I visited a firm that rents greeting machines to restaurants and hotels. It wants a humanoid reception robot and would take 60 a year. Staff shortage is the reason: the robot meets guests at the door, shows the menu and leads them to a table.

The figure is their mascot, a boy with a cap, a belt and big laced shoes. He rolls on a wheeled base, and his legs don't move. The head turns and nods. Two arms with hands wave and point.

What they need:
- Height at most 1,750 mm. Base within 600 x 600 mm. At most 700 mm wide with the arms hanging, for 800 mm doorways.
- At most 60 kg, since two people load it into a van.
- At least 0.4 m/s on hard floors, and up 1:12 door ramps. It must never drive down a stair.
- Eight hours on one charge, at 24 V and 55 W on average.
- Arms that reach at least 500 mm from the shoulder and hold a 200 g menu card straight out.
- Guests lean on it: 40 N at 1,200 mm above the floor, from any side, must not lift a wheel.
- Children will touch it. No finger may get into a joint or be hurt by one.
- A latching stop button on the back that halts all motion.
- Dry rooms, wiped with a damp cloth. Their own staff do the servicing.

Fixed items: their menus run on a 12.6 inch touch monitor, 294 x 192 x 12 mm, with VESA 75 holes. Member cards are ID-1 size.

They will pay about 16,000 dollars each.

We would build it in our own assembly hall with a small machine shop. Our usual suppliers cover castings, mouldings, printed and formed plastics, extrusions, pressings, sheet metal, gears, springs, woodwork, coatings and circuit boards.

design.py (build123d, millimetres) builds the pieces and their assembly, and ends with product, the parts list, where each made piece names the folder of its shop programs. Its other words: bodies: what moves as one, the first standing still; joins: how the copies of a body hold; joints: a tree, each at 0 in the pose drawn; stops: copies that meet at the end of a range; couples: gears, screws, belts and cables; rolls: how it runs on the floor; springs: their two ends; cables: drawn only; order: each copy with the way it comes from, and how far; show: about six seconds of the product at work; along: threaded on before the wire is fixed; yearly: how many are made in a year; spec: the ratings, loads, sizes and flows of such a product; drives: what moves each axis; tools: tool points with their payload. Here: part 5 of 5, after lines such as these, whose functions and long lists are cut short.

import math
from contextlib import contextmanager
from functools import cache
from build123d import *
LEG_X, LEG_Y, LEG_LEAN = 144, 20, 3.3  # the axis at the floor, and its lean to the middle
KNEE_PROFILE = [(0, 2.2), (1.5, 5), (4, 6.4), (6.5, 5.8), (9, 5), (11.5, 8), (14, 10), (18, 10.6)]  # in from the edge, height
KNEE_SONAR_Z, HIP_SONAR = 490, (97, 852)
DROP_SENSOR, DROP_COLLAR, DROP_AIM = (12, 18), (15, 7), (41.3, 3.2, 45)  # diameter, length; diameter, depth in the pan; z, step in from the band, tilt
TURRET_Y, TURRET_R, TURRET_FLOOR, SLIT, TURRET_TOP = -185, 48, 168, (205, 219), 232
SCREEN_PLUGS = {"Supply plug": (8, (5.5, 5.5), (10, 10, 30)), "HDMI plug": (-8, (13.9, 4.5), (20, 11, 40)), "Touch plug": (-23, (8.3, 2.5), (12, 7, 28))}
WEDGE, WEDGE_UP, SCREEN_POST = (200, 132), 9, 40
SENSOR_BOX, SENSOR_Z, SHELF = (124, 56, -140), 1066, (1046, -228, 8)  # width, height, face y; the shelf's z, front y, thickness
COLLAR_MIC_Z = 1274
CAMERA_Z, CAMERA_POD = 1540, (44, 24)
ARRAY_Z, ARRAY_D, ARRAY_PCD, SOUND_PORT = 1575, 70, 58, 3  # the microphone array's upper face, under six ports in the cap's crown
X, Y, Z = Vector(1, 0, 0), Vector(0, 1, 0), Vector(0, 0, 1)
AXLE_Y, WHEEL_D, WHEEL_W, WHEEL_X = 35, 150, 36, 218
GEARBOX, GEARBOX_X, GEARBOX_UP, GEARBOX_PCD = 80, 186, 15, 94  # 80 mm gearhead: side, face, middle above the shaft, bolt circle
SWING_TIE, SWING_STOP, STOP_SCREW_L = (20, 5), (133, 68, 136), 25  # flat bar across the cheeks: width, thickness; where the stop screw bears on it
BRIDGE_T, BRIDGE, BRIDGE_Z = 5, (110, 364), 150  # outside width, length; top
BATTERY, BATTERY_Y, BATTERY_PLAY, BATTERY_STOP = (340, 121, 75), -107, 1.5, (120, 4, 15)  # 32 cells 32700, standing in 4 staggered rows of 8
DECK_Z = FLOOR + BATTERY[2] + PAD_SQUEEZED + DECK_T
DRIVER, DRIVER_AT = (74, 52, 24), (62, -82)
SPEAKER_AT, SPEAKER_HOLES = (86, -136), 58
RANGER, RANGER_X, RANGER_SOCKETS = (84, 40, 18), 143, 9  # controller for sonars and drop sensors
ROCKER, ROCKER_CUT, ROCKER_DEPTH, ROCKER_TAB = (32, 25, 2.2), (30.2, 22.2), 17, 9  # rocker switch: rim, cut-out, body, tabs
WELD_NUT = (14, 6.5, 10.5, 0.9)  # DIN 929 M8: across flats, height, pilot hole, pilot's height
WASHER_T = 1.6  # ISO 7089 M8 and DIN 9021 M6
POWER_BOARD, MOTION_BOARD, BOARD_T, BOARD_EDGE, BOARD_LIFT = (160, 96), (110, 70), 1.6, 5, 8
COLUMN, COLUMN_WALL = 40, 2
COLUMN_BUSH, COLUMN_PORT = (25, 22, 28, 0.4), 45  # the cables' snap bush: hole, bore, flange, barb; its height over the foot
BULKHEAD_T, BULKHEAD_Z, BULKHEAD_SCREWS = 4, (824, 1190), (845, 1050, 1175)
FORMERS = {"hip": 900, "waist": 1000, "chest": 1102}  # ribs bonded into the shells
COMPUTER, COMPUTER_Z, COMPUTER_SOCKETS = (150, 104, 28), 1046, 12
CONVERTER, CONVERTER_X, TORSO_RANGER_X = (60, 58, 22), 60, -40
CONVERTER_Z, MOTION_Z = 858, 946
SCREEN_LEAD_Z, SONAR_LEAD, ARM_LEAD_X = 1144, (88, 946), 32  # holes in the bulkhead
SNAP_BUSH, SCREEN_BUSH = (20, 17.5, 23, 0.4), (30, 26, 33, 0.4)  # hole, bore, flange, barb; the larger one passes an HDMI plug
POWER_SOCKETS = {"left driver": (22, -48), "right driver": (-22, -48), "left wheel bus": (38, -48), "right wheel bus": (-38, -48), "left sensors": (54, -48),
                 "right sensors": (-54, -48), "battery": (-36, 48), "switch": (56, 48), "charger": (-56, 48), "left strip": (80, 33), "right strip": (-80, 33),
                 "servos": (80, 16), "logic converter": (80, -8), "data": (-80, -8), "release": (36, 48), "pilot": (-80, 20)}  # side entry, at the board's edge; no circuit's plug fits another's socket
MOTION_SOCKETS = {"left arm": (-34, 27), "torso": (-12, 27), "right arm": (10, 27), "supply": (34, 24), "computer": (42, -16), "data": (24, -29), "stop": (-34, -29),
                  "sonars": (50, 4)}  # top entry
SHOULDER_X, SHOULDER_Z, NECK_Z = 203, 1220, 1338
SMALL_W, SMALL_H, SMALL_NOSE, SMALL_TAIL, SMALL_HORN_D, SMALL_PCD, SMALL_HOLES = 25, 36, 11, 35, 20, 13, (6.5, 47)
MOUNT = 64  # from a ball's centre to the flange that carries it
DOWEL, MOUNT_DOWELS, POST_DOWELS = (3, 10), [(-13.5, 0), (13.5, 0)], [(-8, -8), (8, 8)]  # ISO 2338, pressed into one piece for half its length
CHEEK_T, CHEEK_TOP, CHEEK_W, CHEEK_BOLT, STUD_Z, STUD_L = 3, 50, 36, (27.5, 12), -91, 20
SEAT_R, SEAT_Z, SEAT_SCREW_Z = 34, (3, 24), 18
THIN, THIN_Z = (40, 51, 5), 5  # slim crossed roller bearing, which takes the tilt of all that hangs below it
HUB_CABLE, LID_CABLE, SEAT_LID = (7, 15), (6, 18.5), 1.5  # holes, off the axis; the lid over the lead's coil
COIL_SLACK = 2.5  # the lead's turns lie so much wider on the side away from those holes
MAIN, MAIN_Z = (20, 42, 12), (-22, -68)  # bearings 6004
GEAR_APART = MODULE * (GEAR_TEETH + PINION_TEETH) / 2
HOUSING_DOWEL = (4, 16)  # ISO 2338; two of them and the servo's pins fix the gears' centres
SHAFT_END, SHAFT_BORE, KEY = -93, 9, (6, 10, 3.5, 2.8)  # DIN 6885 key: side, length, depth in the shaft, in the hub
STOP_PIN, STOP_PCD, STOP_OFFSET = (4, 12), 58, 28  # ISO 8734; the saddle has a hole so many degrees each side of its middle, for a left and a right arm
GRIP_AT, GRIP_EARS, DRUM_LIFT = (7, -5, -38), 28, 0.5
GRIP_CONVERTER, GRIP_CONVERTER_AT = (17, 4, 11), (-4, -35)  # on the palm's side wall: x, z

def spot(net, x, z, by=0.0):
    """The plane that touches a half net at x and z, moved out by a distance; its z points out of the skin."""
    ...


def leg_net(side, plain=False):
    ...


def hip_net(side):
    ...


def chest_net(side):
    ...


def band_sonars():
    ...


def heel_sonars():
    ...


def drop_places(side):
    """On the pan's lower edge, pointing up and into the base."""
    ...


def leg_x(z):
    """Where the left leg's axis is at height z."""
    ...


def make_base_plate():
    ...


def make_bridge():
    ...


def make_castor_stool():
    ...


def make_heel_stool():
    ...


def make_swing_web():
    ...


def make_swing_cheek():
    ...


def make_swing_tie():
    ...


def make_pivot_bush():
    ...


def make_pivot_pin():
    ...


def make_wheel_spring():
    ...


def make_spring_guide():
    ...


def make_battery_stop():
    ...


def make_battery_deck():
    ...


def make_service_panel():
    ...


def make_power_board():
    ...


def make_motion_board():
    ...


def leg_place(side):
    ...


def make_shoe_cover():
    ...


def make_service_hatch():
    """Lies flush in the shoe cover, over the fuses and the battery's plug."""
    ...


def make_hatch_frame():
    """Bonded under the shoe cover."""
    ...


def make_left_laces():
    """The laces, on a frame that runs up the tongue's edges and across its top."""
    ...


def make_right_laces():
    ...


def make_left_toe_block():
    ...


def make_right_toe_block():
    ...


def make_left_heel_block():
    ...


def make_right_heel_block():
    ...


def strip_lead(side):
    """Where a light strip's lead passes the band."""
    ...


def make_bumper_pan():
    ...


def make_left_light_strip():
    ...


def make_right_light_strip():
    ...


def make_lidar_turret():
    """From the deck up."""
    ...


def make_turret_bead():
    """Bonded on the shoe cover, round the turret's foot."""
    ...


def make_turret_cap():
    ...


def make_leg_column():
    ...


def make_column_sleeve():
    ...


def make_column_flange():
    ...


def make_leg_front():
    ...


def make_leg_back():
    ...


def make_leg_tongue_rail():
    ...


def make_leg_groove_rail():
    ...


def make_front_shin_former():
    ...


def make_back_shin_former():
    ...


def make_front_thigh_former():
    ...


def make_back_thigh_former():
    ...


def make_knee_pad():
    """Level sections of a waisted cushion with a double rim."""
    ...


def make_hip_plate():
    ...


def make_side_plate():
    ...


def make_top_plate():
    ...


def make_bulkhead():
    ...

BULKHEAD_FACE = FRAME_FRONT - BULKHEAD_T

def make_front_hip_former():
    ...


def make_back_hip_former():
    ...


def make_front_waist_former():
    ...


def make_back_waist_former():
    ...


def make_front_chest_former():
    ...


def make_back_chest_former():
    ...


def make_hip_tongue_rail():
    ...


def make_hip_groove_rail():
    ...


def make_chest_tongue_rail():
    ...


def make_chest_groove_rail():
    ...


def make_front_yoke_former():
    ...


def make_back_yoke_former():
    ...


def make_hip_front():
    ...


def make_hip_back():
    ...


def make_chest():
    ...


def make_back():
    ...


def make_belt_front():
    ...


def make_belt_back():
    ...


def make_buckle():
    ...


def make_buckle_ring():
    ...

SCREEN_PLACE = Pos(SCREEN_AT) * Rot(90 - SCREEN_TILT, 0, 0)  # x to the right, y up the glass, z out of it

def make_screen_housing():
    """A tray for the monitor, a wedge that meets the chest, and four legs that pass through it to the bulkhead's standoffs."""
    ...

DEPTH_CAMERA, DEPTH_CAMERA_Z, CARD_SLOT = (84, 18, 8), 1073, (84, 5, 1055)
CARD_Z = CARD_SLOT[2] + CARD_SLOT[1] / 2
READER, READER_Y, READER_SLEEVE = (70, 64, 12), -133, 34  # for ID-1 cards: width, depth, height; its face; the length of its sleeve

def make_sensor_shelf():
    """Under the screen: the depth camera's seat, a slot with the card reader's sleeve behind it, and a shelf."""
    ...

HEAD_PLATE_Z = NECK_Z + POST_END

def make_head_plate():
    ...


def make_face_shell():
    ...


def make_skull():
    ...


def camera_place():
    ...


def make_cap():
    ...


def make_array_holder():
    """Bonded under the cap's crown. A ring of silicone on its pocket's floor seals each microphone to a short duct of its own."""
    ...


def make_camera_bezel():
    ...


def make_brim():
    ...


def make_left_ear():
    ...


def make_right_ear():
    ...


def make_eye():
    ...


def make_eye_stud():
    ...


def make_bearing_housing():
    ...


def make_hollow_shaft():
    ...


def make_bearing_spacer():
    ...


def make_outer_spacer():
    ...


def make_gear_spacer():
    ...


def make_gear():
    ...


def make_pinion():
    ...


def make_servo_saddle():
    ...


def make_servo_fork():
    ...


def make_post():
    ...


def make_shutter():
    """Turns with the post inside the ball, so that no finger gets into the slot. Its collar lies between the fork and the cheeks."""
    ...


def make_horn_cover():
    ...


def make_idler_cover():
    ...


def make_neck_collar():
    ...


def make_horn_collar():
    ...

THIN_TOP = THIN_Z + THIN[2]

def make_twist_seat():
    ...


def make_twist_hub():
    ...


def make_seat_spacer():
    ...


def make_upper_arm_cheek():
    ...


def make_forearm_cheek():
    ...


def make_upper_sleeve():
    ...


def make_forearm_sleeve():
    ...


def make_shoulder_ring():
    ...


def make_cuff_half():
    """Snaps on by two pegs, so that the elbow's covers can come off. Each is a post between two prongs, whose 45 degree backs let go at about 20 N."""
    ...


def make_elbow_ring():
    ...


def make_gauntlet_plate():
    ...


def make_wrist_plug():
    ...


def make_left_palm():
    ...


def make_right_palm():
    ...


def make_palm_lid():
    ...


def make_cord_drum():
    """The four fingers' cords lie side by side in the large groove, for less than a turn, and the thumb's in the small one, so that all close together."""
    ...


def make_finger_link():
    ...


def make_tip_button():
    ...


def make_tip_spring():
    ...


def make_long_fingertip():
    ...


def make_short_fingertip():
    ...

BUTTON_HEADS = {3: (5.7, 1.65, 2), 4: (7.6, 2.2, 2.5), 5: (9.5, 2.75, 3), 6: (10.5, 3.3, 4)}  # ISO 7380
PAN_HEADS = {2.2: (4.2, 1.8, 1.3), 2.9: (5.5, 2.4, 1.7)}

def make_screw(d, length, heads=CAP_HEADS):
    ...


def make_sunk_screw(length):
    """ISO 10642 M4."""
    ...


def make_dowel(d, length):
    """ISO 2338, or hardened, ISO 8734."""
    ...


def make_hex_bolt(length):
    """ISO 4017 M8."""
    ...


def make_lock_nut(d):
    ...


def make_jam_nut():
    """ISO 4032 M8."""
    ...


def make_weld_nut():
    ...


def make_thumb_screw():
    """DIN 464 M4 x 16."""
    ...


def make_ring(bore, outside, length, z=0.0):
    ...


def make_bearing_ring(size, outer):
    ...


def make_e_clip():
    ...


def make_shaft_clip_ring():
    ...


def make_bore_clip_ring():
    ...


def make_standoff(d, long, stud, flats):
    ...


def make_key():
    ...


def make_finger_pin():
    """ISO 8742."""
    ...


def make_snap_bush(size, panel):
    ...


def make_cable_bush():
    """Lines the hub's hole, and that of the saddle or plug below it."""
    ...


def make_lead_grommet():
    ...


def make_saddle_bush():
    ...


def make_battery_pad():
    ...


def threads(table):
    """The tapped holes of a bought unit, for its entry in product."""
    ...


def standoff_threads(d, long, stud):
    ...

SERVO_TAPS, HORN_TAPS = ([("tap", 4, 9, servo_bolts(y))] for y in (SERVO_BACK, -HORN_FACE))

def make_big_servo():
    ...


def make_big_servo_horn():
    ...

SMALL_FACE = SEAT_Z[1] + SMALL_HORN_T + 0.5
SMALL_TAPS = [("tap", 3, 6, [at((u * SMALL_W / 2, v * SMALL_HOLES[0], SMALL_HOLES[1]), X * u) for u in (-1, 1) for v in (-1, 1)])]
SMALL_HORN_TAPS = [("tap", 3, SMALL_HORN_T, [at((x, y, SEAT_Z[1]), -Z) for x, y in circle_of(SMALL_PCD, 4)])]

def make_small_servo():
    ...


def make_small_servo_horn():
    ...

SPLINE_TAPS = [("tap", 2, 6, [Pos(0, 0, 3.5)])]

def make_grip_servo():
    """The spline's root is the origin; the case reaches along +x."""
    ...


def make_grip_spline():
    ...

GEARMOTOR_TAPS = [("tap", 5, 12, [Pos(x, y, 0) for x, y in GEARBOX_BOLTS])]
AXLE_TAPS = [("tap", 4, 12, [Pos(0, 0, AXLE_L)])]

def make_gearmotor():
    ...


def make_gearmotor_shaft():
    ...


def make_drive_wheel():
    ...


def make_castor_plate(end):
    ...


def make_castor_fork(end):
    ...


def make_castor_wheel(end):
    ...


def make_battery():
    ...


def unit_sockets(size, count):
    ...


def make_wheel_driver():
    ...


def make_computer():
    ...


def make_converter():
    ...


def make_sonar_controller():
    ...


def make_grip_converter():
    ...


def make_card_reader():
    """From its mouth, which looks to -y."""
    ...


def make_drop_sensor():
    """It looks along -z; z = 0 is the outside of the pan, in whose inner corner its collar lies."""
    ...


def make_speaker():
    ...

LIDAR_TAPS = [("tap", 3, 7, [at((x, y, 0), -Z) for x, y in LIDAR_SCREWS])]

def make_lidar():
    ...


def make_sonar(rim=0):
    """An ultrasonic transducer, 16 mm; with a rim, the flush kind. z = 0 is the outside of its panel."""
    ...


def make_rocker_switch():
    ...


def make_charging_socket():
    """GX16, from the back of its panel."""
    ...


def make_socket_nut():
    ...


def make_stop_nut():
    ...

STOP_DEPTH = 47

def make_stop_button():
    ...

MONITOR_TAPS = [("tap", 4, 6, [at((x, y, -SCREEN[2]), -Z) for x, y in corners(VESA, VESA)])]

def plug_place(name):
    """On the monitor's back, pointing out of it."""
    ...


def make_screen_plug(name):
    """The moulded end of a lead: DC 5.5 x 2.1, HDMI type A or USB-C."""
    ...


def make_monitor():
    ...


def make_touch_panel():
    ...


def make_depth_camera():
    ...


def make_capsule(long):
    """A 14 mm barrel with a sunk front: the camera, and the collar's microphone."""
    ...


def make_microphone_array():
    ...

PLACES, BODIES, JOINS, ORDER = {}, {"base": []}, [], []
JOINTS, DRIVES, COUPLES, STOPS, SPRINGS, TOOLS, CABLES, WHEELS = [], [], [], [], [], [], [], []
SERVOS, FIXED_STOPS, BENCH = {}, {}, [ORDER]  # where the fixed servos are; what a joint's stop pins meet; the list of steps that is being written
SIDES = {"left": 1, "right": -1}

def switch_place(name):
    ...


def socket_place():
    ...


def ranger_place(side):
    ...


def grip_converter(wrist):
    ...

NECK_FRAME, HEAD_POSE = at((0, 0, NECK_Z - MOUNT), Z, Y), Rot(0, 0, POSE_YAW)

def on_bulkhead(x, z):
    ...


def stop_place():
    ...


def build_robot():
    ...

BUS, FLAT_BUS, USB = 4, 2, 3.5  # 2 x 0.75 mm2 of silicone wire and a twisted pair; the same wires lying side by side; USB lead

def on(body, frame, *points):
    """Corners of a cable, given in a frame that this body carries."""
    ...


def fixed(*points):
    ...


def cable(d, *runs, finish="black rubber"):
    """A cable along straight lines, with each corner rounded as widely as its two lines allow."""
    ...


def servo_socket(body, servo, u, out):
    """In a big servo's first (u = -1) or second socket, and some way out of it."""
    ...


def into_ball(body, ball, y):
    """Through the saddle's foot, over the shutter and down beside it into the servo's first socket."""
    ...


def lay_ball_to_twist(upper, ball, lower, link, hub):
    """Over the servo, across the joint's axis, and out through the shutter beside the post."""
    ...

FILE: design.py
def through_twist(upper, lower, hub, sense):
    """Out of a twist servo and down its nose, twice round the hub's post, and down through the hub. The coil is laid so that the joint's long stroke
    winds it up, from 1.8 to 2.5 turns, and is still slack there. Silicone beds it in the grommet and in the hub's bush."""
    top, z, outer, inner, count = SMALL_FACE + SMALL_H, (THIN_TOP + 2 + SEAT_Z[1]) / 2, LID_CABLE[1], HUB_CABLE[1], 16
    angles = [4 * math.pi * (k + 0.5) / count for k in range(count - 1)]
    radii = [(outer + (inner - outer) * a / (4 * math.pi) + COIL_SLACK * math.sin(a / 2) ** 2) / math.cos(2 * math.pi / count) for a in angles]
    coil = [(sense * r * math.sin(a), -r * math.cos(a), z) for a, r in zip(angles, radii)]
    return (on(upper, hub, (0, 12, top - 2), (0, 12, top + 10), (0, -outer, top + 10), (0, -outer, z), *coil[:count // 2])
            + on(lower, hub, *coil[count // 2:], (0, -inner, z), (0, -inner, 5)))


def lay_arm_bus(name, flange, top, arm, hub, middle, forearm, wrist):
    side, y, (x, z), front = SIDES[name], -HUB_CABLE[1], SONAR_LEAD, BULKHEAD_FACE - 20
    shoulder, upper, elbow, fore, hand = (f"{name} {link}" for link in ("shoulder", "upper arm", "elbow", "forearm", "hand"))
    rising = [(x - 4, 6, z), (x - 4, front + 14, z), (x - 4, front, z), (70, front, FORMERS["waist"]), (70, front, BULKHEAD_Z[1] - 20),
              (ARM_LEAD_X, front, SHOULDER_Z), (ARM_LEAD_X, front + 14, SHOULDER_Z), (ARM_LEAD_X, -14, SHOULDER_Z), (ARM_LEAD_X, 0, SHOULDER_Z)]
    cable(BUS, motion_socket(f"{name} arm", 40), fixed(*((side * u, v, w) for u, v, w in rising)), on(shoulder, top, (0, 0, MOUNT + 1)), into_ball(shoulder, top, 0))
    lay_ball_to_twist(shoulder, top, upper, arm, hub)
    cable(FLAT_BUS, through_twist(upper, elbow, hub, side), on(elbow, middle, (0, y, MOUNT - 5)), into_ball(elbow, middle, y))
    lay_ball_to_twist(elbow, middle, fore, forearm, wrist)
    _, thick, high = GRIP_CONVERTER
    cable(FLAT_BUS, through_twist(fore, hand, wrist, -side), on(hand, wrist, (0, y, -22)), on(hand, grip_converter(wrist), (3, thick - 1, high / 2)))
    cable(1.5, on(hand, grip_converter(wrist), (0, thick, 1.5)), on(hand, wrist, (GRIP_CONVERTER_AT[0], -11.5 + 0.5 * side, GRIP_AT[2] + 4.5)))


def power_socket(name, out, along=0.0):
    """Side entry: in the socket, and some way out of it."""
    x, y = POWER_SOCKETS[name]
    way = X * (x / abs(x)) if abs(x) == POWER_BOARD[0] / 2 else Y * (y / abs(y))
    mouth = Vector(x, AXLE_Y + y, BRIDGE_Z + BOARD_LIFT + BOARD_T + 3.5) + (Y if way.X else X) * along
    return fixed(mouth - way * 5, mouth + way * out)


def motion_socket(name, out, along=0.0):
    return on("base", on_bulkhead(0, MOTION_Z) * Pos(*MOTION_SOCKETS[name], BOARD_LIFT + BOARD_T), (along, 0, 2), (along, 0, out))


def unit_socket(place, size, count, k, out):
    return on("base", place * Pos(unit_sockets(size, count)[k]), (0, 0, -3), (0, 0, out))


def computer_socket(k, out):
    return unit_socket(on_bulkhead(0, COMPUTER_Z), COMPUTER, COMPUTER_SOCKETS, k, out)


def converter_socket(k, out):
    return unit_socket(on_bulkhead(CONVERTER_X, CONVERTER_Z), CONVERTER, 2, k, out)


def up_column(side, y, top, low=200):
    """In at the port, past the bolts, and out through the hip plate."""
    return fixed(*((side * (leg_x(z) - inward), LEG_Y + y, z) for inward, z in ((34, low - 9), (7.5, low), (7.5, top))))


def sonar_back(place, out):
    return on("base", place, (0, 0, -11), (0, 0, -11 - out))


def lay_base_sensors(name):
    """Each sonar and each drop sensor has a lead of its own to its side's controller."""
    side, half = SIDES[name], RANGER_SOCKETS // 2
    socket = lambda k, out: unit_socket(ranger_place(side), RANGER, RANGER_SOCKETS, half + side * (half - k), out)  # counted from the front
    way = lambda *points: fixed(*((side * x, y, z) for x, y, z in points))
    middle, *toes = sorted((p for p in band_sonars() if side * p.origin.X > 0), key=lambda p: abs(p.origin.X))
    toe, flank, corner, heel = (on("base", place, (0, 0, DROP_SENSOR[1] + 8), (0, 0, DROP_SENSOR[1])) for place in drop_places(side))
    cable(2.5, socket(0, 12), way((140, -180, 140), (60, -225, 95)), sonar_back(middle.location, 16)[::-1])
    cable(2.5, socket(1, 16), way((150, -185, 142), (146, -268, 100)), toe)
    for k, place in enumerate(toes, 2):
        cable(2.5, socket(k, 12 + 4 * k), way((175, -170, 145), (166 + 14 * k, 12 * k - 262, 92)), sonar_back(place.location, 9)[::-1])
    cable(2.5, socket(4, 14), way((190, -140, 145), (216, -176, 100)), flank)
    cable(2.5, socket(5, 26), way((188, -30, 172), (188, 100, 168), (216, 164, 118)), corner)
    cable(2.5, socket(6, 22), way((185, -30, 172), (185, 100, 168), (101, 184, 105)), heel)
    cable(2.5, socket(7, 18), way((182, -30, 172), (182, 98, 168), (80, 180, 100)), sonar_back(heel_sonars()[side < 0].location, 9)[::-1])
    cable(3, socket(8, 30), power_socket(f"{name} sensors", 18)[::-1])


def lay_base_harness():
    rear = BATTERY_Y + BATTERY[1] / 2
    for x, finish in ((-3.6, "black rubber"), (3.6, "red rubber")):
        cable(5, fixed((x, rear, 100), (x, 116, 100)), power_socket("battery", 32, x)[::-1], finish=finish)
    for x in (0, 10):
        tab = lambda name, out: on("base", switch_place(name) * Pos(x, 5.5, 0), (0, 0, 1 - ROCKER_DEPTH - ROCKER_TAB), (0, 0, -out))
        cable(2.5, tab("Main switch", 50), power_socket("switch", 24, x / 2 - 2.5)[::-1], finish="red rubber")
        cable(3, tab("Wheel release", 62), fixed((x / 2 + 24, 118, 80)), power_socket("release", 24, x / 2 - 2.5)[::-1], finish="red rubber")
    cable(5, on("base", socket_place(), (0, 1.5, -12), (0, 1.5, -50)), power_socket("charger", 24)[::-1])
    cable(2, on("base", socket_place(), (0, -2.5, -12), (0, -2.5, -42)), fixed((-102, 108, 168)), power_socket("pilot", 24)[::-1], finish="yellow rubber")
    for name, side in SIDES.items():
        driver = lambda k, out: unit_socket(Pos(side * DRIVER_AT[0], DRIVER_AT[1], DECK_Z), DRIVER, 3, 1 + side * k, out)
        cable(5, driver(0, 24), power_socket(f"{name} driver", 16)[::-1])
        cable(3, driver(1, 32), power_socket(f"{name} wheel bus", 9)[::-1])
        cable(5, driver(-1, 16), fixed((side * 26, -34, 154), (side * 22, -34, 112), (side * 22, AXLE_Y, 112)), on(f"{name} swing", Location(), (side * (GEARBOX_X - 126), AXLE_Y, 104)))
        for u, finish in ((-1, "black rubber"), (1, "red rubber")):
            cable(1.5, on("base", strip_lead(side), (0.9 * u, 0, 0), (0.9 * u, 0, -14)), fixed((side * 88 - u, 170, 100), (side * 96 - u, 120, 163)),
                  power_socket(f"{name} strip", 16 - side * u, 1.25 * side * u)[::-1], finish=finish)
        lay_base_sensors(name)
    for u, finish in ((-1, "black rubber"), (1, "red rubber")):  # 2.5 mm2 of silicone wire each
        cable(4, power_socket("servos", 12, 3.6 * u), up_column(1, 2 * u - 3, 910), motion_socket("supply", 46, -3.6 * u)[::-1], finish=finish)
    cable(4, power_socket("logic converter", 12), up_column(1, 4, 868), converter_socket(0, 26)[::-1], finish="red rubber")
    cable(5, power_socket("data", 12), up_column(-1, -5, 900), motion_socket("data", 40)[::-1], finish="grey rubber")
    cable(USB, fixed((0, TURRET_Y + 34, TURRET_FLOOR + 10), (0, TURRET_Y + 48, TURRET_FLOOR + 10), (0, TURRET_Y + 48, 131), (-10, -50, 131), (-12, -32, 176), (-72, -20, 186)),
          up_column(-1, 0, 1000), computer_socket(11, 44)[::-1])
    for side, y, k in ((-1, 4, 10), (1, 7, 0)):
        x, low = side * SPEAKER_AT[0], SPEAKER_AT[1]
        cable(3, fixed((x, low + 25, DECK_Z + 22), (x, low + 40, 168), (side * 84, -6, 186)), up_column(side, y, 1000), computer_socket(k, 50)[::-1])


def lay_torso_harness():
    z = SCREEN_LEAD_Z
    cable(4, converter_socket(1, 24), computer_socket(1, 24)[::-1], finish="red rubber")
    cable(USB, motion_socket("computer", 42), computer_socket(9, 24)[::-1])
    cable(5, motion_socket("stop", 60), on("base", stop_place(), (0, 0, -STOP_DEPTH - 16), (0, 0, -STOP_DEPTH)), finish="yellow rubber")
    for name, k, d, x in zip(SCREEN_PLUGS, (4, 5, 6), (3.5, 6, USB), (6, 0, -6)):
        long = SCREEN_PLUGS[name][2][2]
        cable(d, computer_socket(k, 22), fixed((x, -2, z + 3), (x, -60, z + 3)), on("base", SCREEN_PLACE * plug_place(name), (0, 0, long + 12), (0, 0, long)))
    cable(USB, computer_socket(7, 16), fixed((-3, -8, z - 6), (-3, -75, z - 6), (0, -85, DEPTH_CAMERA_Z), (0, SENSOR_BOX[2] + 6, DEPTH_CAMERA_Z)))
    cable(USB, computer_socket(8, 16), fixed((3, -8, z - 6), (3, -72, z - 6), (20, -78, CARD_Z + 30), (20, -78, CARD_Z + READER[2] / 2)))
    cable(3, computer_socket(2, 12), fixed((ARM_LEAD_X - 4, -30, 1180), (ARM_LEAD_X - 4, -30, SHOULDER_Z + 2), (ARM_LEAD_X - 4, -65, SHOULDER_Z + 2), (0, -58, 1255)),
          on("base", spot(chest_net(-1), 0, COLLAR_MIC_Z).location, (0, 0, -18), (0, 0, -8.5)))
    ranger = lambda k, out: unit_socket(on_bulkhead(TORSO_RANGER_X, CONVERTER_Z), RANGER, RANGER_SOCKETS, k, out)
    cable(3, motion_socket("sonars", 24), ranger(4, 20)[::-1])
    for side in SIDES.values():
        (x, z), (u, v) = HIP_SONAR, SONAR_LEAD
        hip, knee = spot(hip_net(-1), side * x, z).location, leg_place(side) * spot(leg_net(-1, True), 0, KNEE_SONAR_Z, KNEE_PROFILE[-1][1] - 2.5).location
        through = lambda out: fixed((side * (u + out), -12, v - 3), (side * (u + out), -68, v - 3), (side * (u + out - 8), -68, 880))
        cable(2.5, ranger(4 - 3 * side, 18), through(3), sonar_back(hip, 16)[::-1])
        cable(2.5, ranger(4 - 2 * side, 22), through(0), on("base", leg_place(side), (side * 20, -66, 760), (side * 20, -50, 660)), sonar_back(knee, 30)[::-1])


def lay_head_harness(neck):
    """The torso's bus runs through both shoulders' pitch servos to the head's; the USB lead follows it through the neck."""
    foot, array = NECK_Z - MOUNT + SHAFT_END, ARRAY_Z - BOARD_T - 2
    socket = lambda name, u, out: servo_socket("base", SERVOS[name], u, out)
    cable(BUS, motion_socket("torso", 56), fixed((-106, 12, 1060)), socket("right shoulder pitch", 1, 30)[::-1])
    cable(BUS, socket("right shoulder pitch", -1, 22), fixed((0, 14, 1113)), socket("left shoulder pitch", 1, 22)[::-1])
    cable(BUS, socket("left shoulder pitch", -1, 26), fixed((84, 62, 1110)), socket("head yaw", 1, 50)[::-1])
    cable(BUS, socket("head yaw", -1, 36), fixed((64, GEAR_APART, foot - 30), (2, 30, foot - 30), (2, 0, foot - 22)), on("neck", neck, (0, 1.2, MOUNT + 1)), into_ball("neck", neck, 1.2))
    cable(USB, computer_socket(3, 16), fixed((-2, 0, foot - 40)), on("neck", neck, (0, -2.6, MOUNT - 8), (0, -2.6, 38), (0, -41, 36), (0, -41, 0)),
          on("head", HEAD_POSE, (-48, 0, HEAD_PLATE_Z - 12), (-48, 0, HEAD_PLATE_Z + 30), (-8, 0, array - 40), (-8, 0, array)))
    cable(3, on("head", HEAD_POSE, (8, 0, array), (8, 0, CAMERA_Z)), on("head", HEAD_POSE * camera_place(), (0, 0, -50), (0, 0, -24)))


# ---------------------------------------------------------------- pieces
MADE = {  # by material and finish
    ("ABS", "#8b9096 paint"): ["Shoe cover", "Leg front", "Leg back"],
    ("ABS", "#f2f2f0 paint"): ["Hip front", "Hip back", "Chest", "Back"],
    ("ABS", "black paint"): ["Cap"],
    ("ABS", "black plastic"): ["Bumper pan", "Belt front", "Belt back", "Eye stud"],
    ("PA12", "#8b9096 paint"): ["Knee pad", "Left laces", "Right laces", "Lidar turret", "Turret cap", "Turret bead", "Service hatch"],
    ("PA12", "#f2f2f0 paint"): ["Screen housing", "Sensor shelf", "Face shell", "Skull", "Neck collar", "Horn collar", "Horn cover", "Idler cover", "Shutter",
        "Upper sleeve", "Forearm sleeve"],
    ("PA12", "black paint"): ["Camera bezel", "Buckle"],
    ("PA12", "#b9733f paint"): ["Brim", "Shoulder ring", "Cuff half", "Elbow ring", "Gauntlet plate"],
    ("PA12", "#f0641e paint"): ["Left ear", "Right ear"],
    ("PA12", "white plastic"): ["Left palm", "Right palm", "Palm lid", "Finger link", "Long fingertip", "Short fingertip", "Tip button", "Cord drum",
        "Left toe block", "Right toe block", "Left heel block", "Right heel block", "Front shin former", "Back shin former", "Front thigh former", "Back thigh former",
        "Front hip former", "Back hip former", "Front waist former", "Back waist former", "Front chest former", "Back chest former", "Front yoke former",
        "Back yoke former", "Leg tongue rail", "Leg groove rail", "Hip tongue rail", "Hip groove rail", "Chest tongue rail", "Chest groove rail",
        "Hatch frame", "Array holder"],
    ("acrylic", "#2f6fd0 plastic"): ["Eye"],
    ("acrylic", "#141c46 plastic"): ["Buckle ring"],
    ("acetal (POM)", "black plastic"): ["Seat spacer"],
    ("mild steel S235", "dark grey paint"): ["Base plate", "Bridge", "Castor stool", "Heel stool", "Swing web", "Swing cheek", "Swing tie", "Leg column",
        "Column sleeve", "Column flange", "Battery deck", "Service panel", "Battery stop"],
    ("aluminium 5052-H32", "aluminium"): ["Hip plate", "Side plate", "Top plate", "Bulkhead", "Head plate", "Upper arm cheek", "Forearm cheek"],
    ("aluminium 6061-T6", "aluminium"): ["Servo saddle", "Servo fork", "Post", "Bearing housing", "Bearing spacer", "Outer spacer", "Gear spacer", "Twist seat", "Twist hub", "Wrist plug"],
    ("steel C45", "steel"): ["Hollow shaft", "Gear", "Pinion", "Pivot pin"],
    ("mild steel S235", "zinc steel"): ["Spring guide"],
    ("phosphor bronze", "bronze"): ["Pivot bush"],
    ("spring steel", "steel"): ["Wheel spring", "Tip spring"],
    ("FR4", "green plastic"): ["Power board", "Motion board"],
}
BIG_SERVO = ("joint servo 56 x 53, brushless, 24 V, planetary 40:1, crossed roller output bearing for 2 kN and 30 N m, absolute encoder, RS-485, "
             "15 A sockets in and out, 9 N m rated at 1.2 A, 15 N m peak at 2.5 A")
LIGHT_SERVO = ("joint servo 56 x 53, brushless, 24 V, planetary 12:1, back-drivable, crossed roller output bearing for 2 kN and 30 N m, absolute encoder, RS-485, "
               "15 A sockets in and out, 2.7 N m rated at 1.2 A, 4.5 N m peak at 2.5 A")
SMALL_SERVO = "serial bus servo 46 x 25 x 36, brushless, 24 V, steel gears, absolute encoder, 10 A sockets in and out, 8 N m stall, 2.2 N m rated at 0.6 A, set to 5 N m peak at 1.5 A"
BOUGHT = {
    "Castor plate": {"bought": "swivel castor, top plate 60 x 60, 50 x 20 rubber, 40 kg", "material": "zinc steel", "finish": "zinc steel", "grams": 86},
    "Castor fork": {"bought": "swivel castor, top plate 60 x 60, 50 x 20 rubber, 40 kg", "material": "zinc steel", "finish": "zinc steel", "grams": 93},
    "Castor wheel": {"bought": "swivel castor, top plate 60 x 60, 50 x 20 rubber, 40 kg", "material": "rubber", "finish": "dark grey plastic", "grams": 33},
    "Heel castor plate": {"bought": "swivel castor, top plate 47 x 47, 40 x 15 polyurethane, 35 kg", "material": "zinc steel", "finish": "zinc steel", "grams": 52},
    "Heel castor fork": {"bought": "swivel castor, top plate 47 x 47, 40 x 15 polyurethane, 35 kg", "material": "zinc steel", "finish": "zinc steel", "grams": 62},
    "Heel castor wheel": {"bought": "swivel castor, top plate 47 x 47, 40 x 15 polyurethane, 35 kg", "material": "polyurethane", "finish": "dark grey plastic", "grams": 19},
    "Gearmotor": {"bought": "brushless gear motor 80 mm, 24 V 60 W, 50:1, 60 rpm, Hall encoder, keyed 10 mm shaft", "material": "aluminium", "finish": "black paint", "grams": 2400, "threads": threads(GEARMOTOR_TAPS)},
    "Gearmotor shaft": {"bought": "brushless gear motor 80 mm, 24 V 60 W, 50:1, 60 rpm, Hall encoder, keyed 10 mm shaft", "material": "steel", "finish": "steel", "grams": 35, "threads": threads(AXLE_TAPS)},
    "Drive wheel": {"bought": "drive wheel 150 x 36, rubber tread on aluminium, 10 mm bore with keyway", "material": "rubber", "finish": "black rubber", "grams": 680},
    "Battery": {"bought": "lithium iron phosphate battery pack 24 V 24 Ah, 340 x 121 x 75, 40 A, with protection board and thermistor", "material": "plastic", "finish": "#2456a6 plastic", "grams": 5000},
    "Wheel driver": {"bought": "brushless motor driver 24 V 8 A, bears 60 V, RS-485", "material": "aluminium", "finish": "black anodised aluminium", "grams": 170},
    "Speaker": {"bought": "speaker 50 mm, 4 ohm 5 W", "material": "plastic", "finish": "black plastic", "grams": 70},
    "Lidar": {"bought": "scanning lidar 84 mm, 5 V 2 W, USB", "material": "plastic", "finish": "black plastic", "grams": 190, "threads": threads(LIDAR_TAPS)},
    "Main switch": {"bought": "rectangular rocker switch 32 x 25, cut-out 30.2 x 22.2, 2-pole, 10 A at 30 V DC", "material": "plastic", "finish": "black plastic", "grams": 15.5},
    "Wheel release": {"bought": "rectangular rocker switch 32 x 25, red, cut-out 30.2 x 22.2, 2-pole, 16 A at 30 V DC", "material": "plastic", "finish": "red plastic", "grams": 15.5},
    "Charging socket": {"bought": "charging socket GX16, 3 pins, 7 A", "material": "zinc", "finish": "nickel", "grams": 12, "threads": [{"male": True, "d": 16, "pitch": 1, "from": [0, 0, 0], "to": [0, 0, 11.5]}]},
    "Socket nut": {"bought": "panel nut M16 x 1, 18 across flats", "material": "brass", "finish": "nickel", "grams": 1.4, "threads": [{"male": False, "d": 16, "pitch": 1, "from": [0, 0, 0], "to": [0, 0, 2]}]},
    "Stop button": {"bought": "emergency stop button 22 mm, 40 mm head, twist release, 2 NC", "material": "plastic", "finish": "red plastic", "grams": 45, "threads": [{"male": True, "d": 22, "pitch": 1.5, "from": [0, 0, 0], "to": [0, 0, -13]}]},
    "Stop button nut": {"bought": "panel nut M22 x 1.5", "material": "plastic", "finish": "black plastic", "grams": 2, "threads": [{"male": False, "d": 22, "pitch": 1.5, "from": [0, 0, 0], "to": [0, 0, 6]}]},
    "Bumper sonar": {"bought": "ultrasonic transducer 16 mm, closed, 40 kHz, with lead", "material": "aluminium", "finish": "aluminium", "grams": 5},
    "Flush sonar": {"bought": "flush ultrasonic transducer 16 mm, closed, 40 kHz, with lead", "material": "plastic", "finish": "#d4d6d8 plastic", "grams": 7},
    "Drop sensor": {"bought": "infrared distance sensor, 12 mm barrel with collar, 20 to 150 mm, 5 V", "material": "plastic", "finish": "black plastic", "grams": 8},
    "Sonar controller": {"bought": "eight-channel controller for ultrasonic transducers and infrared sensors, 5 to 30 V 1 W, RS-485", "material": "aluminium", "finish": "black anodised aluminium", "grams": 78},
    "Card reader": {"bought": "insertion reader for ID-1 chip and contactless cards, 70 x 64 x 12, USB, 5 V 0.5 W", "material": "plastic", "finish": "black plastic", "grams": 40},
    "Left light strip": {"bought": "flexible LED strip 8 x 2, red, 24 V 3 W, self-adhesive, cut for the left side", "material": "silicone", "finish": "#7a1418 plastic", "grams": 18},
    "Right light strip": {"bought": "flexible LED strip 8 x 2, red, 24 V 3 W, self-adhesive, cut for the right side", "material": "silicone", "finish": "#7a1418 plastic", "grams": 18},
    "Computer": {"bought": "fanless Android computer 12 V 18 W with Wi-Fi, HDMI, USB and amplifier", "material": "aluminium", "finish": "black anodised aluminium", "grams": 520},
    "Grip converter": {"bought": "step-down module 17 x 11 x 4, 24 V to 12 V, 1.8 A, in a sleeve", "material": "FR4", "finish": "black plastic", "grams": 2},
    "Logic converter": {"bought": "DC converter 24 V to 12 V, 5 A", "material": "aluminium", "finish": "aluminium", "grams": 110},
    "Monitor": {"bought": "touch monitor 12.6 inch, 12 V 8 W, VESA 75", "material": "plastic", "finish": "black plastic", "grams": 720, "threads": threads(MONITOR_TAPS)},
    "Touch panel": {"bought": "touch monitor 12.6 inch, 12 V 8 W, VESA 75", "material": "glass", "finish": "#2c78b8 paint", "grams": 230},
    "Supply plug": {"bought": "moulded DC plug 5.5 x 2.1 on its lead, 12 V 3 A", "material": "plastic", "finish": "black plastic", "grams": 5},
    "HDMI plug": {"bought": "moulded HDMI plug, type A, on its lead", "material": "plastic", "finish": "black plastic", "grams": 13},
    "Touch plug": {"bought": "moulded USB-C plug on its lead", "material": "plastic", "finish": "black plastic", "grams": 4},
    "Depth camera": {"bought": "depth camera 84 x 18, USB, 5 V 2 W", "material": "plastic", "finish": "#d4d6d8 plastic", "grams": 30},
    "Camera": {"bought": "barrel camera 14 mm, 1280 x 720, USB, 5 V 1 W", "material": "plastic", "finish": "black plastic", "grams": 12},
    "Microphone": {"bought": "panel microphone 14 mm, 5 V", "material": "plastic", "finish": "black plastic", "grams": 4},
    "Microphone array": {"bought": "six-microphone array with voice processor and USB hub, 5 V 1 W", "material": "FR4", "finish": "green plastic", "grams": 22},
    "Big servo": {"bought": BIG_SERVO, "material": "aluminium", "finish": "black anodised aluminium", "grams": 330, "threads": threads(SERVO_TAPS)},
    "Big servo horn": {"bought": BIG_SERVO, "material": "aluminium", "finish": "aluminium", "grams": 32, "threads": threads(HORN_TAPS)},
    "Light servo": {"bought": LIGHT_SERVO, "material": "aluminium", "finish": "black anodised aluminium", "grams": 330, "threads": threads(SERVO_TAPS)},
    "Light servo horn": {"bought": LIGHT_SERVO, "material": "aluminium", "finish": "aluminium", "grams": 32, "threads": threads(HORN_TAPS)},
    "Small servo": {"bought": SMALL_SERVO, "material": "aluminium", "finish": "black plastic", "grams": 100, "threads": threads(SMALL_TAPS)},
    "Small servo horn": {"bought": SMALL_SERVO, "material": "aluminium", "finish": "aluminium", "grams": 5, "threads": threads(SMALL_HORN_TAPS)},
    "Grip servo": {"bought": "micro serial bus servo 23 x 12 x 24, 12 V, metal gears, 0.25 N m rated, 0.6 N m stall", "material": "plastic", "finish": "black plastic", "grams": 19},
    "Grip servo spline": {"bought": "micro serial bus servo 23 x 12 x 24, 12 V, metal gears, 0.25 N m rated, 0.6 N m stall", "material": "steel", "finish": "steel", "grams": 1, "threads": threads(SPLINE_TAPS)},
    "Twist bearing outer ring": {"bought": "slim crossed roller bearing 40 x 51 x 5, 6.9 kN static", "material": "bearing steel", "finish": "ground steel", "grams": 15},
    "Twist bearing inner ring": {"bought": "slim crossed roller bearing 40 x 51 x 5, 6.9 kN static", "material": "bearing steel", "finish": "ground steel", "grams": 11},
    "Main bearing outer ring": {"bought": "BEARING 6004"},
    "Main bearing inner ring": {"bought": "BEARING 6004"},
    "Dowel 3x10": {"bought": "ISO2338 3x10"},
    "Dowel 4x16": {"bought": "ISO2338 4x16"},
    "Stop pin": {"bought": "hardened dowel pin 4 m6 x 12, steel, ISO 8734", "material": "bearing steel", "finish": "ground steel", "grams": 1.2},

    "Bore circlip": {"bought": "bore circlip DIN 472 42 x 1.75, groove 44.5 x 1.85", "material": "spring steel", "finish": "blackened steel", "grams": 5.4},
    "Shaft circlip": {"bought": "shaft circlip DIN 471 20 x 1.2, groove 19 x 1.3", "material": "spring steel", "finish": "blackened steel", "grams": 1.3},
    "E-clip": {"bought": "DIN6799 8"},
    "Key": {"bought": "parallel key DIN 6885 A 6 x 6 x 10", "material": "steel C45", "finish": "steel", "grams": 2.5},
    "Wheel washer": {"bought": "large washer DIN 9021 M4", "material": "steel", "finish": "zinc steel", "grams": 0.8},
    "Spring washer": {"bought": "large washer DIN 9021 M6", "material": "steel", "finish": "zinc steel", "grams": 2.8},
    "Insert M4": {"bought": "INSERT M4x6"},
    "Insert M5": {"bought": "INSERT M5x8"},
    "Finger pin": {"bought": "grooved pin ISO 8742 3 x 16, centre grooves", "material": "stainless steel", "finish": "stainless steel", "grams": 0.9},
    "Column bush": {"bought": "nylon snap bushing (cable grommet) for a 25 mm hole, 2 mm panel", "material": "nylon", "finish": "black plastic", "grams": 1, "flexible": True},
    "Snap bush": {"bought": "nylon snap bushing (cable grommet) for a 20 mm hole, 4 mm panel", "material": "nylon", "finish": "black plastic", "grams": 0.9, "flexible": True},
    "Screen bush": {"bought": "nylon snap bushing (cable grommet) for a 30 mm hole, 4 mm panel", "material": "nylon", "finish": "black plastic", "grams": 1.8, "flexible": True},
    "Saddle bush": {"bought": "flanged nylon bush, bore 10, outside 12, 6 long", "material": "nylon", "finish": "white plastic", "grams": 0.3},
    "Cable bush": {"bought": "nylon sleeve with rounded mouths, bore 5, outside 7, 18 long", "material": "nylon", "finish": "white plastic", "grams": 0.4},
    "Lead grommet": {"bought": "rubber grommet for a 6 mm hole, 6 x 4, 1.5 mm panel", "material": "rubber", "finish": "black rubber", "grams": 0.23, "flexible": True},
    "Battery pad": {"bought": "self-adhesive foam strip 15 x 3, 100 long", "material": "foam", "finish": "black rubber", "grams": 0.7},
    "Hex bolt M8x16": {"bought": "ISO4017 M8x16"},
    "Hex bolt M8x20": {"bought": "ISO4017 M8x20"},
    "Hex bolt M8x25": {"bought": "ISO4017 M8x25"},
    "Jam nut M8": {"bought": "ISO4032 M8"},
    "Washer M8": {"bought": "ISO7089 M8"},
    "Lock nut M4": {"bought": "ISO10511 M4"},
    "Lock nut M6": {"bought": "ISO7040 M6"},
    "Weld nut M8": {"bought": "hexagon weld nut DIN 929 M8, plain steel", "material": "mild steel S235", "finish": "dark grey paint", "grams": 6, "threads": threads([("tap", 8, WELD_NUT[1] + WELD_NUT[3], [Pos(0, 0, WELD_NUT[1])])])},
    "Board rest": {"bought": "male-female hexagon standoff M3 x 8 + 6, 5.5 across flats, nylon", "material": "nylon", "finish": "white plastic", "grams": 0.25, "threads": standoff_threads(3, BOARD_LIFT, 6)},
    "Standoff M3x8": {"bought": "male-female hexagon standoff M3 x 8 + 6, 5.5 across flats, brass", "material": "brass", "finish": "brass", "grams": 1.78, "threads": standoff_threads(3, BOARD_LIFT, 6)},
    "Standoff M4x20": {"bought": "male-female hexagon standoff M4 x 20 + 8, 7 across flats, brass", "material": "brass", "finish": "brass", "grams": 7.21, "threads": standoff_threads(4, STUD_L, 8)},
    "Standoff M4x40": {"bought": "male-female hexagon standoff M4 x 40 + 8, 7 across flats, brass", "material": "brass", "finish": "brass", "grams": 14.4, "threads": standoff_threads(4, SCREEN_POST, 8)},
    "Thumb screw M4x16": {"bought": "knurled thumb screw M4 x 16, with collar, head 16 x 9.5", "material": "stainless steel", "finish": "stainless steel", "grams": 9, "threads": [{"male": True, "d": 4, "pitch": 0.7, "from": [0, 0, 0], "to": [0, 0, -16]}]},
}
STANDARDS = {"Cap screw": "ISO4762", "Button screw": "ISO7380", "Sunk screw": "ISO10642", "Tapping screw": "TAPPING"}


def copies(name, piece):
    return [place * piece for place in PLACES[name]]


if __name__ == "__main__":
    build_robot()
    assembly = Compound(children=[
        *copies("Base plate", make_base_plate()),  # Base plate
        *copies("Bridge", make_bridge()),  # Bridge
        *copies("Weld nut M8", make_weld_nut()),  # Weld nut M8
        *copies("Battery stop", make_battery_stop()),  # Battery stop
        *copies("Castor stool", make_castor_stool()),  # Castor stool
        *copies("Castor plate", make_castor_plate("toe")),  # Castor plate
        *copies("Castor fork", make_castor_fork("toe")),  # Castor fork
        *copies("Castor wheel", make_castor_wheel("toe")),  # Castor wheel
        *copies("Heel stool", make_heel_stool()),  # Heel stool
        *copies("Heel castor plate", make_castor_plate("heel")),  # Heel castor plate
        *copies("Heel castor fork", make_castor_fork("heel")),  # Heel castor fork
        *copies("Heel castor wheel", make_castor_wheel("heel")),  # Heel castor wheel
        *copies("Button screw M6x14", make_screw(6, 14, BUTTON_HEADS)),  # Button screw M6x14
        *copies("Lock nut M6", make_lock_nut(6)),  # Lock nut M6
        *copies("Swing web", make_swing_web()),  # Swing web
        *copies("Swing cheek", make_swing_cheek()),  # Swing cheek
        *copies("Swing tie", make_swing_tie()),  # Swing tie
        *copies("Hex bolt M8x25", make_hex_bolt(STOP_SCREW_L)),  # Hex bolt M8x25
        *copies("Jam nut M8", make_jam_nut()),  # Jam nut M8
        *copies("Pivot bush", make_pivot_bush()),  # Pivot bush
        *copies("Gearmotor", make_gearmotor()),  # Gearmotor
        *copies("Gearmotor shaft", make_gearmotor_shaft()),  # Gearmotor shaft
        *copies("Button screw M5x12", make_screw(5, 12, BUTTON_HEADS)),  # Button screw M5x12
        *copies("Drive wheel", make_drive_wheel()),  # Drive wheel
        *copies("Wheel washer", make_ring(4.3, 12, 1)),  # Wheel washer
        *copies("Cap screw M4x12", make_screw(4, 12)),  # Cap screw M4x12
        *copies("Pivot pin", make_pivot_pin()),  # Pivot pin
        *copies("E-clip", make_e_clip()),  # E-clip
        *copies("Spring guide", make_spring_guide()),  # Spring guide
        *copies("Wheel spring", make_wheel_spring()),  # Wheel spring
        *copies("Spring washer", make_ring(6.4, 18, WASHER_T)),  # Spring washer
        *copies("Button screw M6x70", make_screw(6, 70, BUTTON_HEADS)),  # Button screw M6x70
        *copies("Battery", make_battery()),  # Battery
        *copies("Battery pad", make_battery_pad()),  # Battery pad
        *copies("Battery deck", make_battery_deck()),  # Battery deck
        *copies("Wheel driver", make_wheel_driver()),  # Wheel driver
        *copies("Cap screw M3x5", make_screw(3, 5)),  # Cap screw M3x5
        *copies("Speaker", make_speaker()),  # Speaker
        *copies("Sonar controller", make_sonar_controller()),  # Sonar controller
        *copies("Lidar turret", make_lidar_turret()),  # Lidar turret
        *copies("Lidar", make_lidar()),  # Lidar
        *copies("Cap screw M3x8", make_screw(3, 8)),  # Cap screw M3x8
        *copies("Turret cap", make_turret_cap()),  # Turret cap
        *copies("Tapping screw 2.9x13", make_screw(2.9, 13, PAN_HEADS)),  # Tapping screw 2.9x13
        *copies("Tapping screw 2.9x9.5", make_screw(2.9, 9.5, PAN_HEADS)),  # Tapping screw 2.9x9.5
        *copies("Button screw M4x8", make_screw(4, 8, BUTTON_HEADS)),  # Button screw M4x8
        *copies("Service panel", make_service_panel()),  # Service panel
        *copies("Main switch", make_rocker_switch()),  # Main switch
        *copies("Wheel release", make_rocker_switch()),  # Wheel release
        *copies("Button screw M4x6", make_screw(4, 6, BUTTON_HEADS)),  # Button screw M4x6
        *copies("Leg column", make_leg_column()),  # Leg column
        *copies("Column sleeve", make_column_sleeve()),  # Column sleeve
        *copies("Column flange", make_column_flange()),  # Column flange
        *copies("Column bush", make_snap_bush(COLUMN_BUSH, COLUMN_WALL)),  # Column bush
        *copies("Washer M8", make_ring(8.4, 16, WASHER_T)),  # Washer M8
        *copies("Hex bolt M8x20", make_hex_bolt(20)),  # Hex bolt M8x20
        *copies("Board rest", make_standoff(3, BOARD_LIFT, 6, 5.5)),  # Board rest
        *copies("Standoff M3x8", make_standoff(3, BOARD_LIFT, 6, 5.5)),  # Standoff M3x8
        *copies("Power board", make_power_board()),  # Power board
        *copies("Cap screw M3x6", make_screw(3, 6)),  # Cap screw M3x6
        *copies("Bumper pan", make_bumper_pan()),  # Bumper pan
        *copies("Bumper sonar", make_sonar()),  # Bumper sonar
        *copies("Drop sensor", make_drop_sensor()),  # Drop sensor
        *copies("Charging socket", make_charging_socket()),  # Charging socket
        *copies("Socket nut", make_socket_nut()),  # Socket nut
        *copies("Left light strip", make_left_light_strip()),  # Left light strip
        *copies("Right light strip", make_right_light_strip()),  # Right light strip
        *copies("Shoe cover", make_shoe_cover()),  # Shoe cover
        *copies("Turret bead", make_turret_bead()),  # Turret bead
        *copies("Hatch frame", make_hatch_frame()),  # Hatch frame
        *copies("Service hatch", make_service_hatch()),  # Service hatch
        *copies("Left laces", make_left_laces()),  # Left laces
        *copies("Left toe block", make_left_toe_block()),  # Left toe block
        *copies("Insert M4", make_ring(4, 5, 6, -6)),  # Insert M4
        *copies("Left heel block", make_left_heel_block()),  # Left heel block
        *copies("Right laces", make_right_laces()),  # Right laces
        *copies("Right toe block", make_right_toe_block()),  # Right toe block
        *copies("Right heel block", make_right_heel_block()),  # Right heel block
        *copies("Button screw M4x12", make_screw(4, 12, BUTTON_HEADS)),  # Button screw M4x12
        *copies("Hip plate", make_hip_plate()),  # Hip plate
        *copies("Side plate", make_side_plate()),  # Side plate
        *copies("Bearing housing", make_bearing_housing()),  # Bearing housing
        *copies("Main bearing outer ring", make_bearing_ring(MAIN, True)),  # Main bearing outer ring
        *copies("Main bearing inner ring", make_bearing_ring(MAIN, False)),  # Main bearing inner ring
        *copies("Outer spacer", make_outer_spacer()),  # Outer spacer
        *copies("Bearing spacer", make_bearing_spacer()),  # Bearing spacer
        *copies("Bore circlip", make_bore_clip_ring()),  # Bore circlip
        *copies("Dowel 4x16", make_dowel(*HOUSING_DOWEL)),  # Dowel 4x16
        *copies("Stop pin", make_dowel(*STOP_PIN)),  # Stop pin
        *copies("Button screw M4x16", make_screw(4, 16, BUTTON_HEADS)),  # Button screw M4x16
        *copies("Hollow shaft", make_hollow_shaft()),  # Hollow shaft
        *copies("Big servo", make_big_servo()),  # Big servo
        *copies("Big servo horn", make_big_servo_horn()),  # Big servo horn
        *copies("Light servo", make_big_servo()),  # Light servo
        *copies("Light servo horn", make_big_servo_horn()),  # Light servo horn
        *copies("Cap screw M3x12", make_screw(3, 12)),  # Cap screw M3x12
        *copies("Gear spacer", make_gear_spacer()),  # Gear spacer
        *copies("Key", make_key()),  # Key
        *copies("Gear", make_gear()),  # Gear
        *copies("Shaft circlip", make_shaft_clip_ring()),  # Shaft circlip
        *copies("Pinion", make_pinion()),  # Pinion
        *copies("Button screw M4x20", make_screw(4, 20, BUTTON_HEADS)),  # Button screw M4x20
        *copies("Servo saddle", make_servo_saddle()),  # Servo saddle
        *copies("Dowel 3x10", make_dowel(*DOWEL)),  # Dowel 3x10
        *copies("Servo fork", make_servo_fork()),  # Servo fork
        *copies("Post", make_post()),  # Post
        *copies("Sunk screw M4x16", make_sunk_screw(16)),  # Sunk screw M4x16
        *copies("Shutter", make_shutter()),  # Shutter
        *copies("Button screw M4x10", make_screw(4, 10, BUTTON_HEADS)),  # Button screw M4x10
        *copies("Horn cover", make_horn_cover()),  # Horn cover
        *copies("Idler cover", make_idler_cover()),  # Idler cover
        *copies("Twist seat", make_twist_seat()),  # Twist seat
        *copies("Twist bearing outer ring", make_bearing_ring(THIN, True)),  # Twist bearing outer ring
        *copies("Twist bearing inner ring", make_bearing_ring(THIN, False)),  # Twist bearing inner ring
        *copies("Twist hub", make_twist_hub()),  # Twist hub
        *copies("Saddle bush", make_saddle_bush()),  # Saddle bush
        *copies("Cable bush", make_cable_bush()),  # Cable bush
        *copies("Seat spacer", make_seat_spacer()),  # Seat spacer
        *copies("Lead grommet", make_lead_grommet()),  # Lead grommet
        *copies("Small servo", make_small_servo()),  # Small servo
        *copies("Small servo horn", make_small_servo_horn()),  # Small servo horn
        *copies("Cap screw M3x20", make_screw(3, 20)),  # Cap screw M3x20
        *copies("Upper arm cheek", make_upper_arm_cheek()),  # Upper arm cheek
        *copies("Standoff M4x20", make_standoff(4, STUD_L, 8, 7)),  # Standoff M4x20
        *copies("Lock nut M4", make_lock_nut(4)),  # Lock nut M4
        *copies("Cap screw M3x10", make_screw(3, 10)),  # Cap screw M3x10
        *copies("Upper sleeve", make_upper_sleeve()),  # Upper sleeve
        *copies("Shoulder ring", make_shoulder_ring()),  # Shoulder ring
        *copies("Cuff half", make_cuff_half()),  # Cuff half
        *copies("Forearm cheek", make_forearm_cheek()),  # Forearm cheek
        *copies("Forearm sleeve", make_forearm_sleeve()),  # Forearm sleeve
        *copies("Elbow ring", make_elbow_ring()),  # Elbow ring
        *copies("Gauntlet plate", make_gauntlet_plate()),  # Gauntlet plate
        *copies("Thumb screw M4x16", make_thumb_screw()),  # Thumb screw M4x16
        *copies("Wrist plug", make_wrist_plug()),  # Wrist plug
        *copies("Left palm", make_left_palm()),  # Left palm
        *copies("Grip converter", make_grip_converter()),  # Grip converter
        *copies("Grip servo", make_grip_servo()),  # Grip servo
        *copies("Grip servo spline", make_grip_spline()),  # Grip servo spline
        *copies("Tapping screw 2.2x6.5", make_screw(2.2, 6.5, PAN_HEADS)),  # Tapping screw 2.2x6.5
        *copies("Cord drum", make_cord_drum()),  # Cord drum
        *copies("Cap screw M2x10", make_screw(2, 10)),  # Cap screw M2x10
        *copies("Finger link", make_finger_link()),  # Finger link
        *copies("Finger pin", make_finger_pin()),  # Finger pin
        *copies("Long fingertip", make_long_fingertip()),  # Long fingertip
        *copies("Short fingertip", make_short_fingertip()),  # Short fingertip
        *copies("Tip button", make_tip_button()),  # Tip button
        *copies("Tip spring", make_tip_spring()),  # Tip spring
        *copies("Palm lid", make_palm_lid()),  # Palm lid
        *copies("Right palm", make_right_palm()),  # Right palm
        *copies("Cap screw M4x16", make_screw(4, 16)),  # Cap screw M4x16
        *copies("Top plate", make_top_plate()),  # Top plate
        *copies("Bulkhead", make_bulkhead()),  # Bulkhead
        *copies("Snap bush", make_snap_bush(SNAP_BUSH, BULKHEAD_T)),  # Snap bush
        *copies("Screen bush", make_snap_bush(SCREEN_BUSH, BULKHEAD_T)),  # Screen bush
        *copies("Computer", make_computer()),  # Computer
        *copies("Logic converter", make_converter()),  # Logic converter
        *copies("Motion board", make_motion_board()),  # Motion board
        *copies("Hex bolt M8x16", make_hex_bolt(16)),  # Hex bolt M8x16
        *copies("Leg front", make_leg_front()),  # Leg front
        *copies("Leg tongue rail", make_leg_tongue_rail()),  # Leg tongue rail
        *copies("Leg groove rail", make_leg_groove_rail()),  # Leg groove rail
        *copies("Front shin former", make_front_shin_former()),  # Front shin former
        *copies("Insert M5", make_ring(5, 6, 8, -8)),  # Insert M5
        *copies("Front thigh former", make_front_thigh_former()),  # Front thigh former
        *copies("Knee pad", make_knee_pad()),  # Knee pad
        *copies("Flush sonar", make_sonar(3)),  # Flush sonar
        *copies("Leg back", make_leg_back()),  # Leg back
        *copies("Back shin former", make_back_shin_former()),  # Back shin former
        *copies("Back thigh former", make_back_thigh_former()),  # Back thigh former
        *copies("Cap screw M5x60", make_screw(5, 60)),  # Cap screw M5x60
        *copies("Neck collar", make_neck_collar()),  # Neck collar
        *copies("Horn collar", make_horn_collar()),  # Horn collar
        *copies("Chest", make_chest()),  # Chest
        *copies("Chest tongue rail", make_chest_tongue_rail()),  # Chest tongue rail
        *copies("Chest groove rail", make_chest_groove_rail()),  # Chest groove rail
        *copies("Front waist former", make_front_waist_former()),  # Front waist former
        *copies("Front chest former", make_front_chest_former()),  # Front chest former
        *copies("Front yoke former", make_front_yoke_former()),  # Front yoke former
        *copies("Microphone", make_capsule(9)),  # Microphone
        *copies("Sensor shelf", make_sensor_shelf()),  # Sensor shelf
        *copies("Depth camera", make_depth_camera()),  # Depth camera
        *copies("Card reader", make_card_reader()),  # Card reader
        *copies("Screen housing", make_screen_housing()),  # Screen housing
        *copies("Standoff M4x40", make_standoff(4, SCREEN_POST, 8, 7)),  # Standoff M4x40
        *copies("Monitor", make_monitor()),  # Monitor
        *copies("Touch panel", make_touch_panel()),  # Touch panel
        *copies("Supply plug", make_screen_plug("Supply plug")),  # Supply plug
        *copies("HDMI plug", make_screen_plug("HDMI plug")),  # HDMI plug
        *copies("Touch plug", make_screen_plug("Touch plug")),  # Touch plug
        *copies("Hip front", make_hip_front()),  # Hip front
        *copies("Hip tongue rail", make_hip_tongue_rail()),  # Hip tongue rail
        *copies("Hip groove rail", make_hip_groove_rail()),  # Hip groove rail
        *copies("Front hip former", make_front_hip_former()),  # Front hip former
        *copies("Belt front", make_belt_front()),  # Belt front
        *copies("Buckle", make_buckle()),  # Buckle
        *copies("Buckle ring", make_buckle_ring()),  # Buckle ring
        *copies("Back", make_back()),  # Back
        *copies("Back waist former", make_back_waist_former()),  # Back waist former
        *copies("Back chest former", make_back_chest_former()),  # Back chest former
        *copies("Back yoke former", make_back_yoke_former()),  # Back yoke former
        *copies("Stop button", make_stop_button()),  # Stop button
        *copies("Stop button nut", make_stop_nut()),  # Stop button nut
        *copies("Hip back", make_hip_back()),  # Hip back
        *copies("Back hip former", make_back_hip_former()),  # Back hip former
        *copies("Belt back", make_belt_back()),  # Belt back
        *copies("Head plate", make_head_plate()),  # Head plate
        *copies("Microphone array", make_microphone_array()),  # Microphone array
        *copies("Face shell", make_face_shell()),  # Face shell
        *copies("Eye", make_eye()),  # Eye
        *copies("Eye stud", make_eye_stud()),  # Eye stud
        *copies("Skull", make_skull()),  # Skull
        *copies("Left ear", make_left_ear()),  # Left ear
        *copies("Right ear", make_right_ear()),  # Right ear
        *copies("Cap", make_cap()),  # Cap
        *copies("Brim", make_brim()),  # Brim
        *copies("Camera bezel", make_camera_bezel()),  # Camera bezel
        *copies("Camera", make_capsule(24)),  # Camera
        *copies("Array holder", make_array_holder()),  # Array holder
    ])

product = {
    "name": "Humanoid reception robot",
    "yearly": 60,
    "pieces": {name: {"folder": name.lower().replace(" ", "_"), "material": material, "finish": finish} for (material, finish), names in MADE.items() for name in names}
    | BOUGHT | {name: {"bought": f"{STANDARDS[kind]} {size}"} for name in PLACES for kind, _, size in [name.rpartition(" ")] if kind in STANDARDS},
    "bodies": BODIES,
    "joins": JOINS,
    "joints": JOINTS,
    "stops": STOPS,
    "couples": COUPLES,
    "springs": SPRINGS,
    "drives": DRIVES,
    "tools": TOOLS,
    "rolls": {"along": [0, -1, 0], "wheels": WHEELS},
    # Rails, all from the 24 V 24 Ah pack (5 mm leads, XT60) through the power board's 30 A fuse:
    #   24 V 30 A behind the two stop relays, which lie in series: two wheel drivers (10 A fuse, the wheel release, 5 mm leads, each to its gearmotor and
    #     Hall encoder by one 5 mm lead, and an RS-485 lead), and the servos (25 A fuse, two 4 mm wires up the left column to the motion board)
    #   24 V 3 x 10 A from the motion board's fused XT30 outlets. An arm's bus runs through roll, twist, elbow and wrist servo to the grip's 12 V converter:
    #     3.8 A with all at rated torque, 8.5 A with all at peak. The torso's runs through both pitch servos, head yaw and head pitch: 4.8 A and 10 A.
    #     The servos hold their own drivers and encoders; the controller keeps their sum under 20 A
    #   24 V 5 A through the main switch, not cut by a stop: the relays' coils, the light strips, the base's two sonar controllers (each with four
    #     transducers and four drop sensors), and the logic converter (4 mm lead up the left column). With the switch off the relays are open too
    #   12 V 5 A from that converter: the computer, which feeds monitor and speakers
    #   5 V 3 A from the computer: by USB lidar, depth camera, card reader, touch panel, microphones and camera; by its serial port's lead the motion board
    #     and the torso's sonar controller, with the four transducers of hips and knees
    # The stop button has two normally closed contacts, one in each stop relay's coil circuit, by way of the motion board and the data lead in the right column.
    # After a stop the motion board must enable the coils again: it charges the drives through a third relay and a resistor, and reads back the rail between
    # the relays and the one behind them, so that a welded contact is found before the next start.
    # No axis has a holding brake. When a stop or the battery drops the second relay, it puts a resistor across the drives' rail, into which all motors
    # brake: the wheels stop, and a raised arm sinks at about its working speed. A drop sensor that loses the floor stops the wheels; the robot drives at 0.4 m/s at most, and backs at 0.15.
    # The red rocker at the heel, the wheel release, takes the wheel drivers off that rail, with or without power: then about 30 N wheel the robot away.
    # Standing, the drivers hold 45 N on a level floor, and a ramp's pull on top: a harder push rolls the robot away before the 51 N that lift a castor.
    # The charging socket has a 5 A fuse, and a diode that keeps its pins dead. The charger's plug bridges its third pin to ground: that pilot line holds
    # the second stop relay open on the power board and tells the motion board, so the robot cannot drive while the lead is in, live or not.
    "cables": CABLES,
    "order": ORDER,
    "show": [
        {"move": {"roll": 400, "head yaw": -18}, "seconds": 1.2},
        {"move": {"right shoulder pitch": 100, "right shoulder roll": 25, "right arm twist": 90, "right elbow": 60, "right wrist twist": 170, "head yaw": -48}, "seconds": 1.4},
        {"move": {"right arm twist": 55, "right elbow": 80, "head pitch": 12}, "seconds": 0.6},
        {"move": {"right arm twist": 115, "right elbow": 55, "head pitch": -8, "left shoulder pitch": 30, "left arm twist": 90, "left elbow": 55, "left wrist twist": 90}, "seconds": 1},
        {"move": {"left wrist twist": 0, "right wrist twist": 0, "right shoulder pitch": 60}, "seconds": 0.6},
        {"move": {"left grip": 210, "right grip": 210, "left shoulder roll": 35, "head yaw": 15, "head pitch": 0}, "seconds": 1},
        {"move": {f"{name} {axis}": 0 for name in SIDES for axis in ("shoulder pitch", "shoulder roll", "arm twist", "elbow", "wrist twist", "grip")} | {"head yaw": 0}, "seconds": 1.4},
    ],
    "spec": {"size": [None, None, 1587], "grams": 52400, "volts": 24, "watts": 55, "run_hours": 8},
}
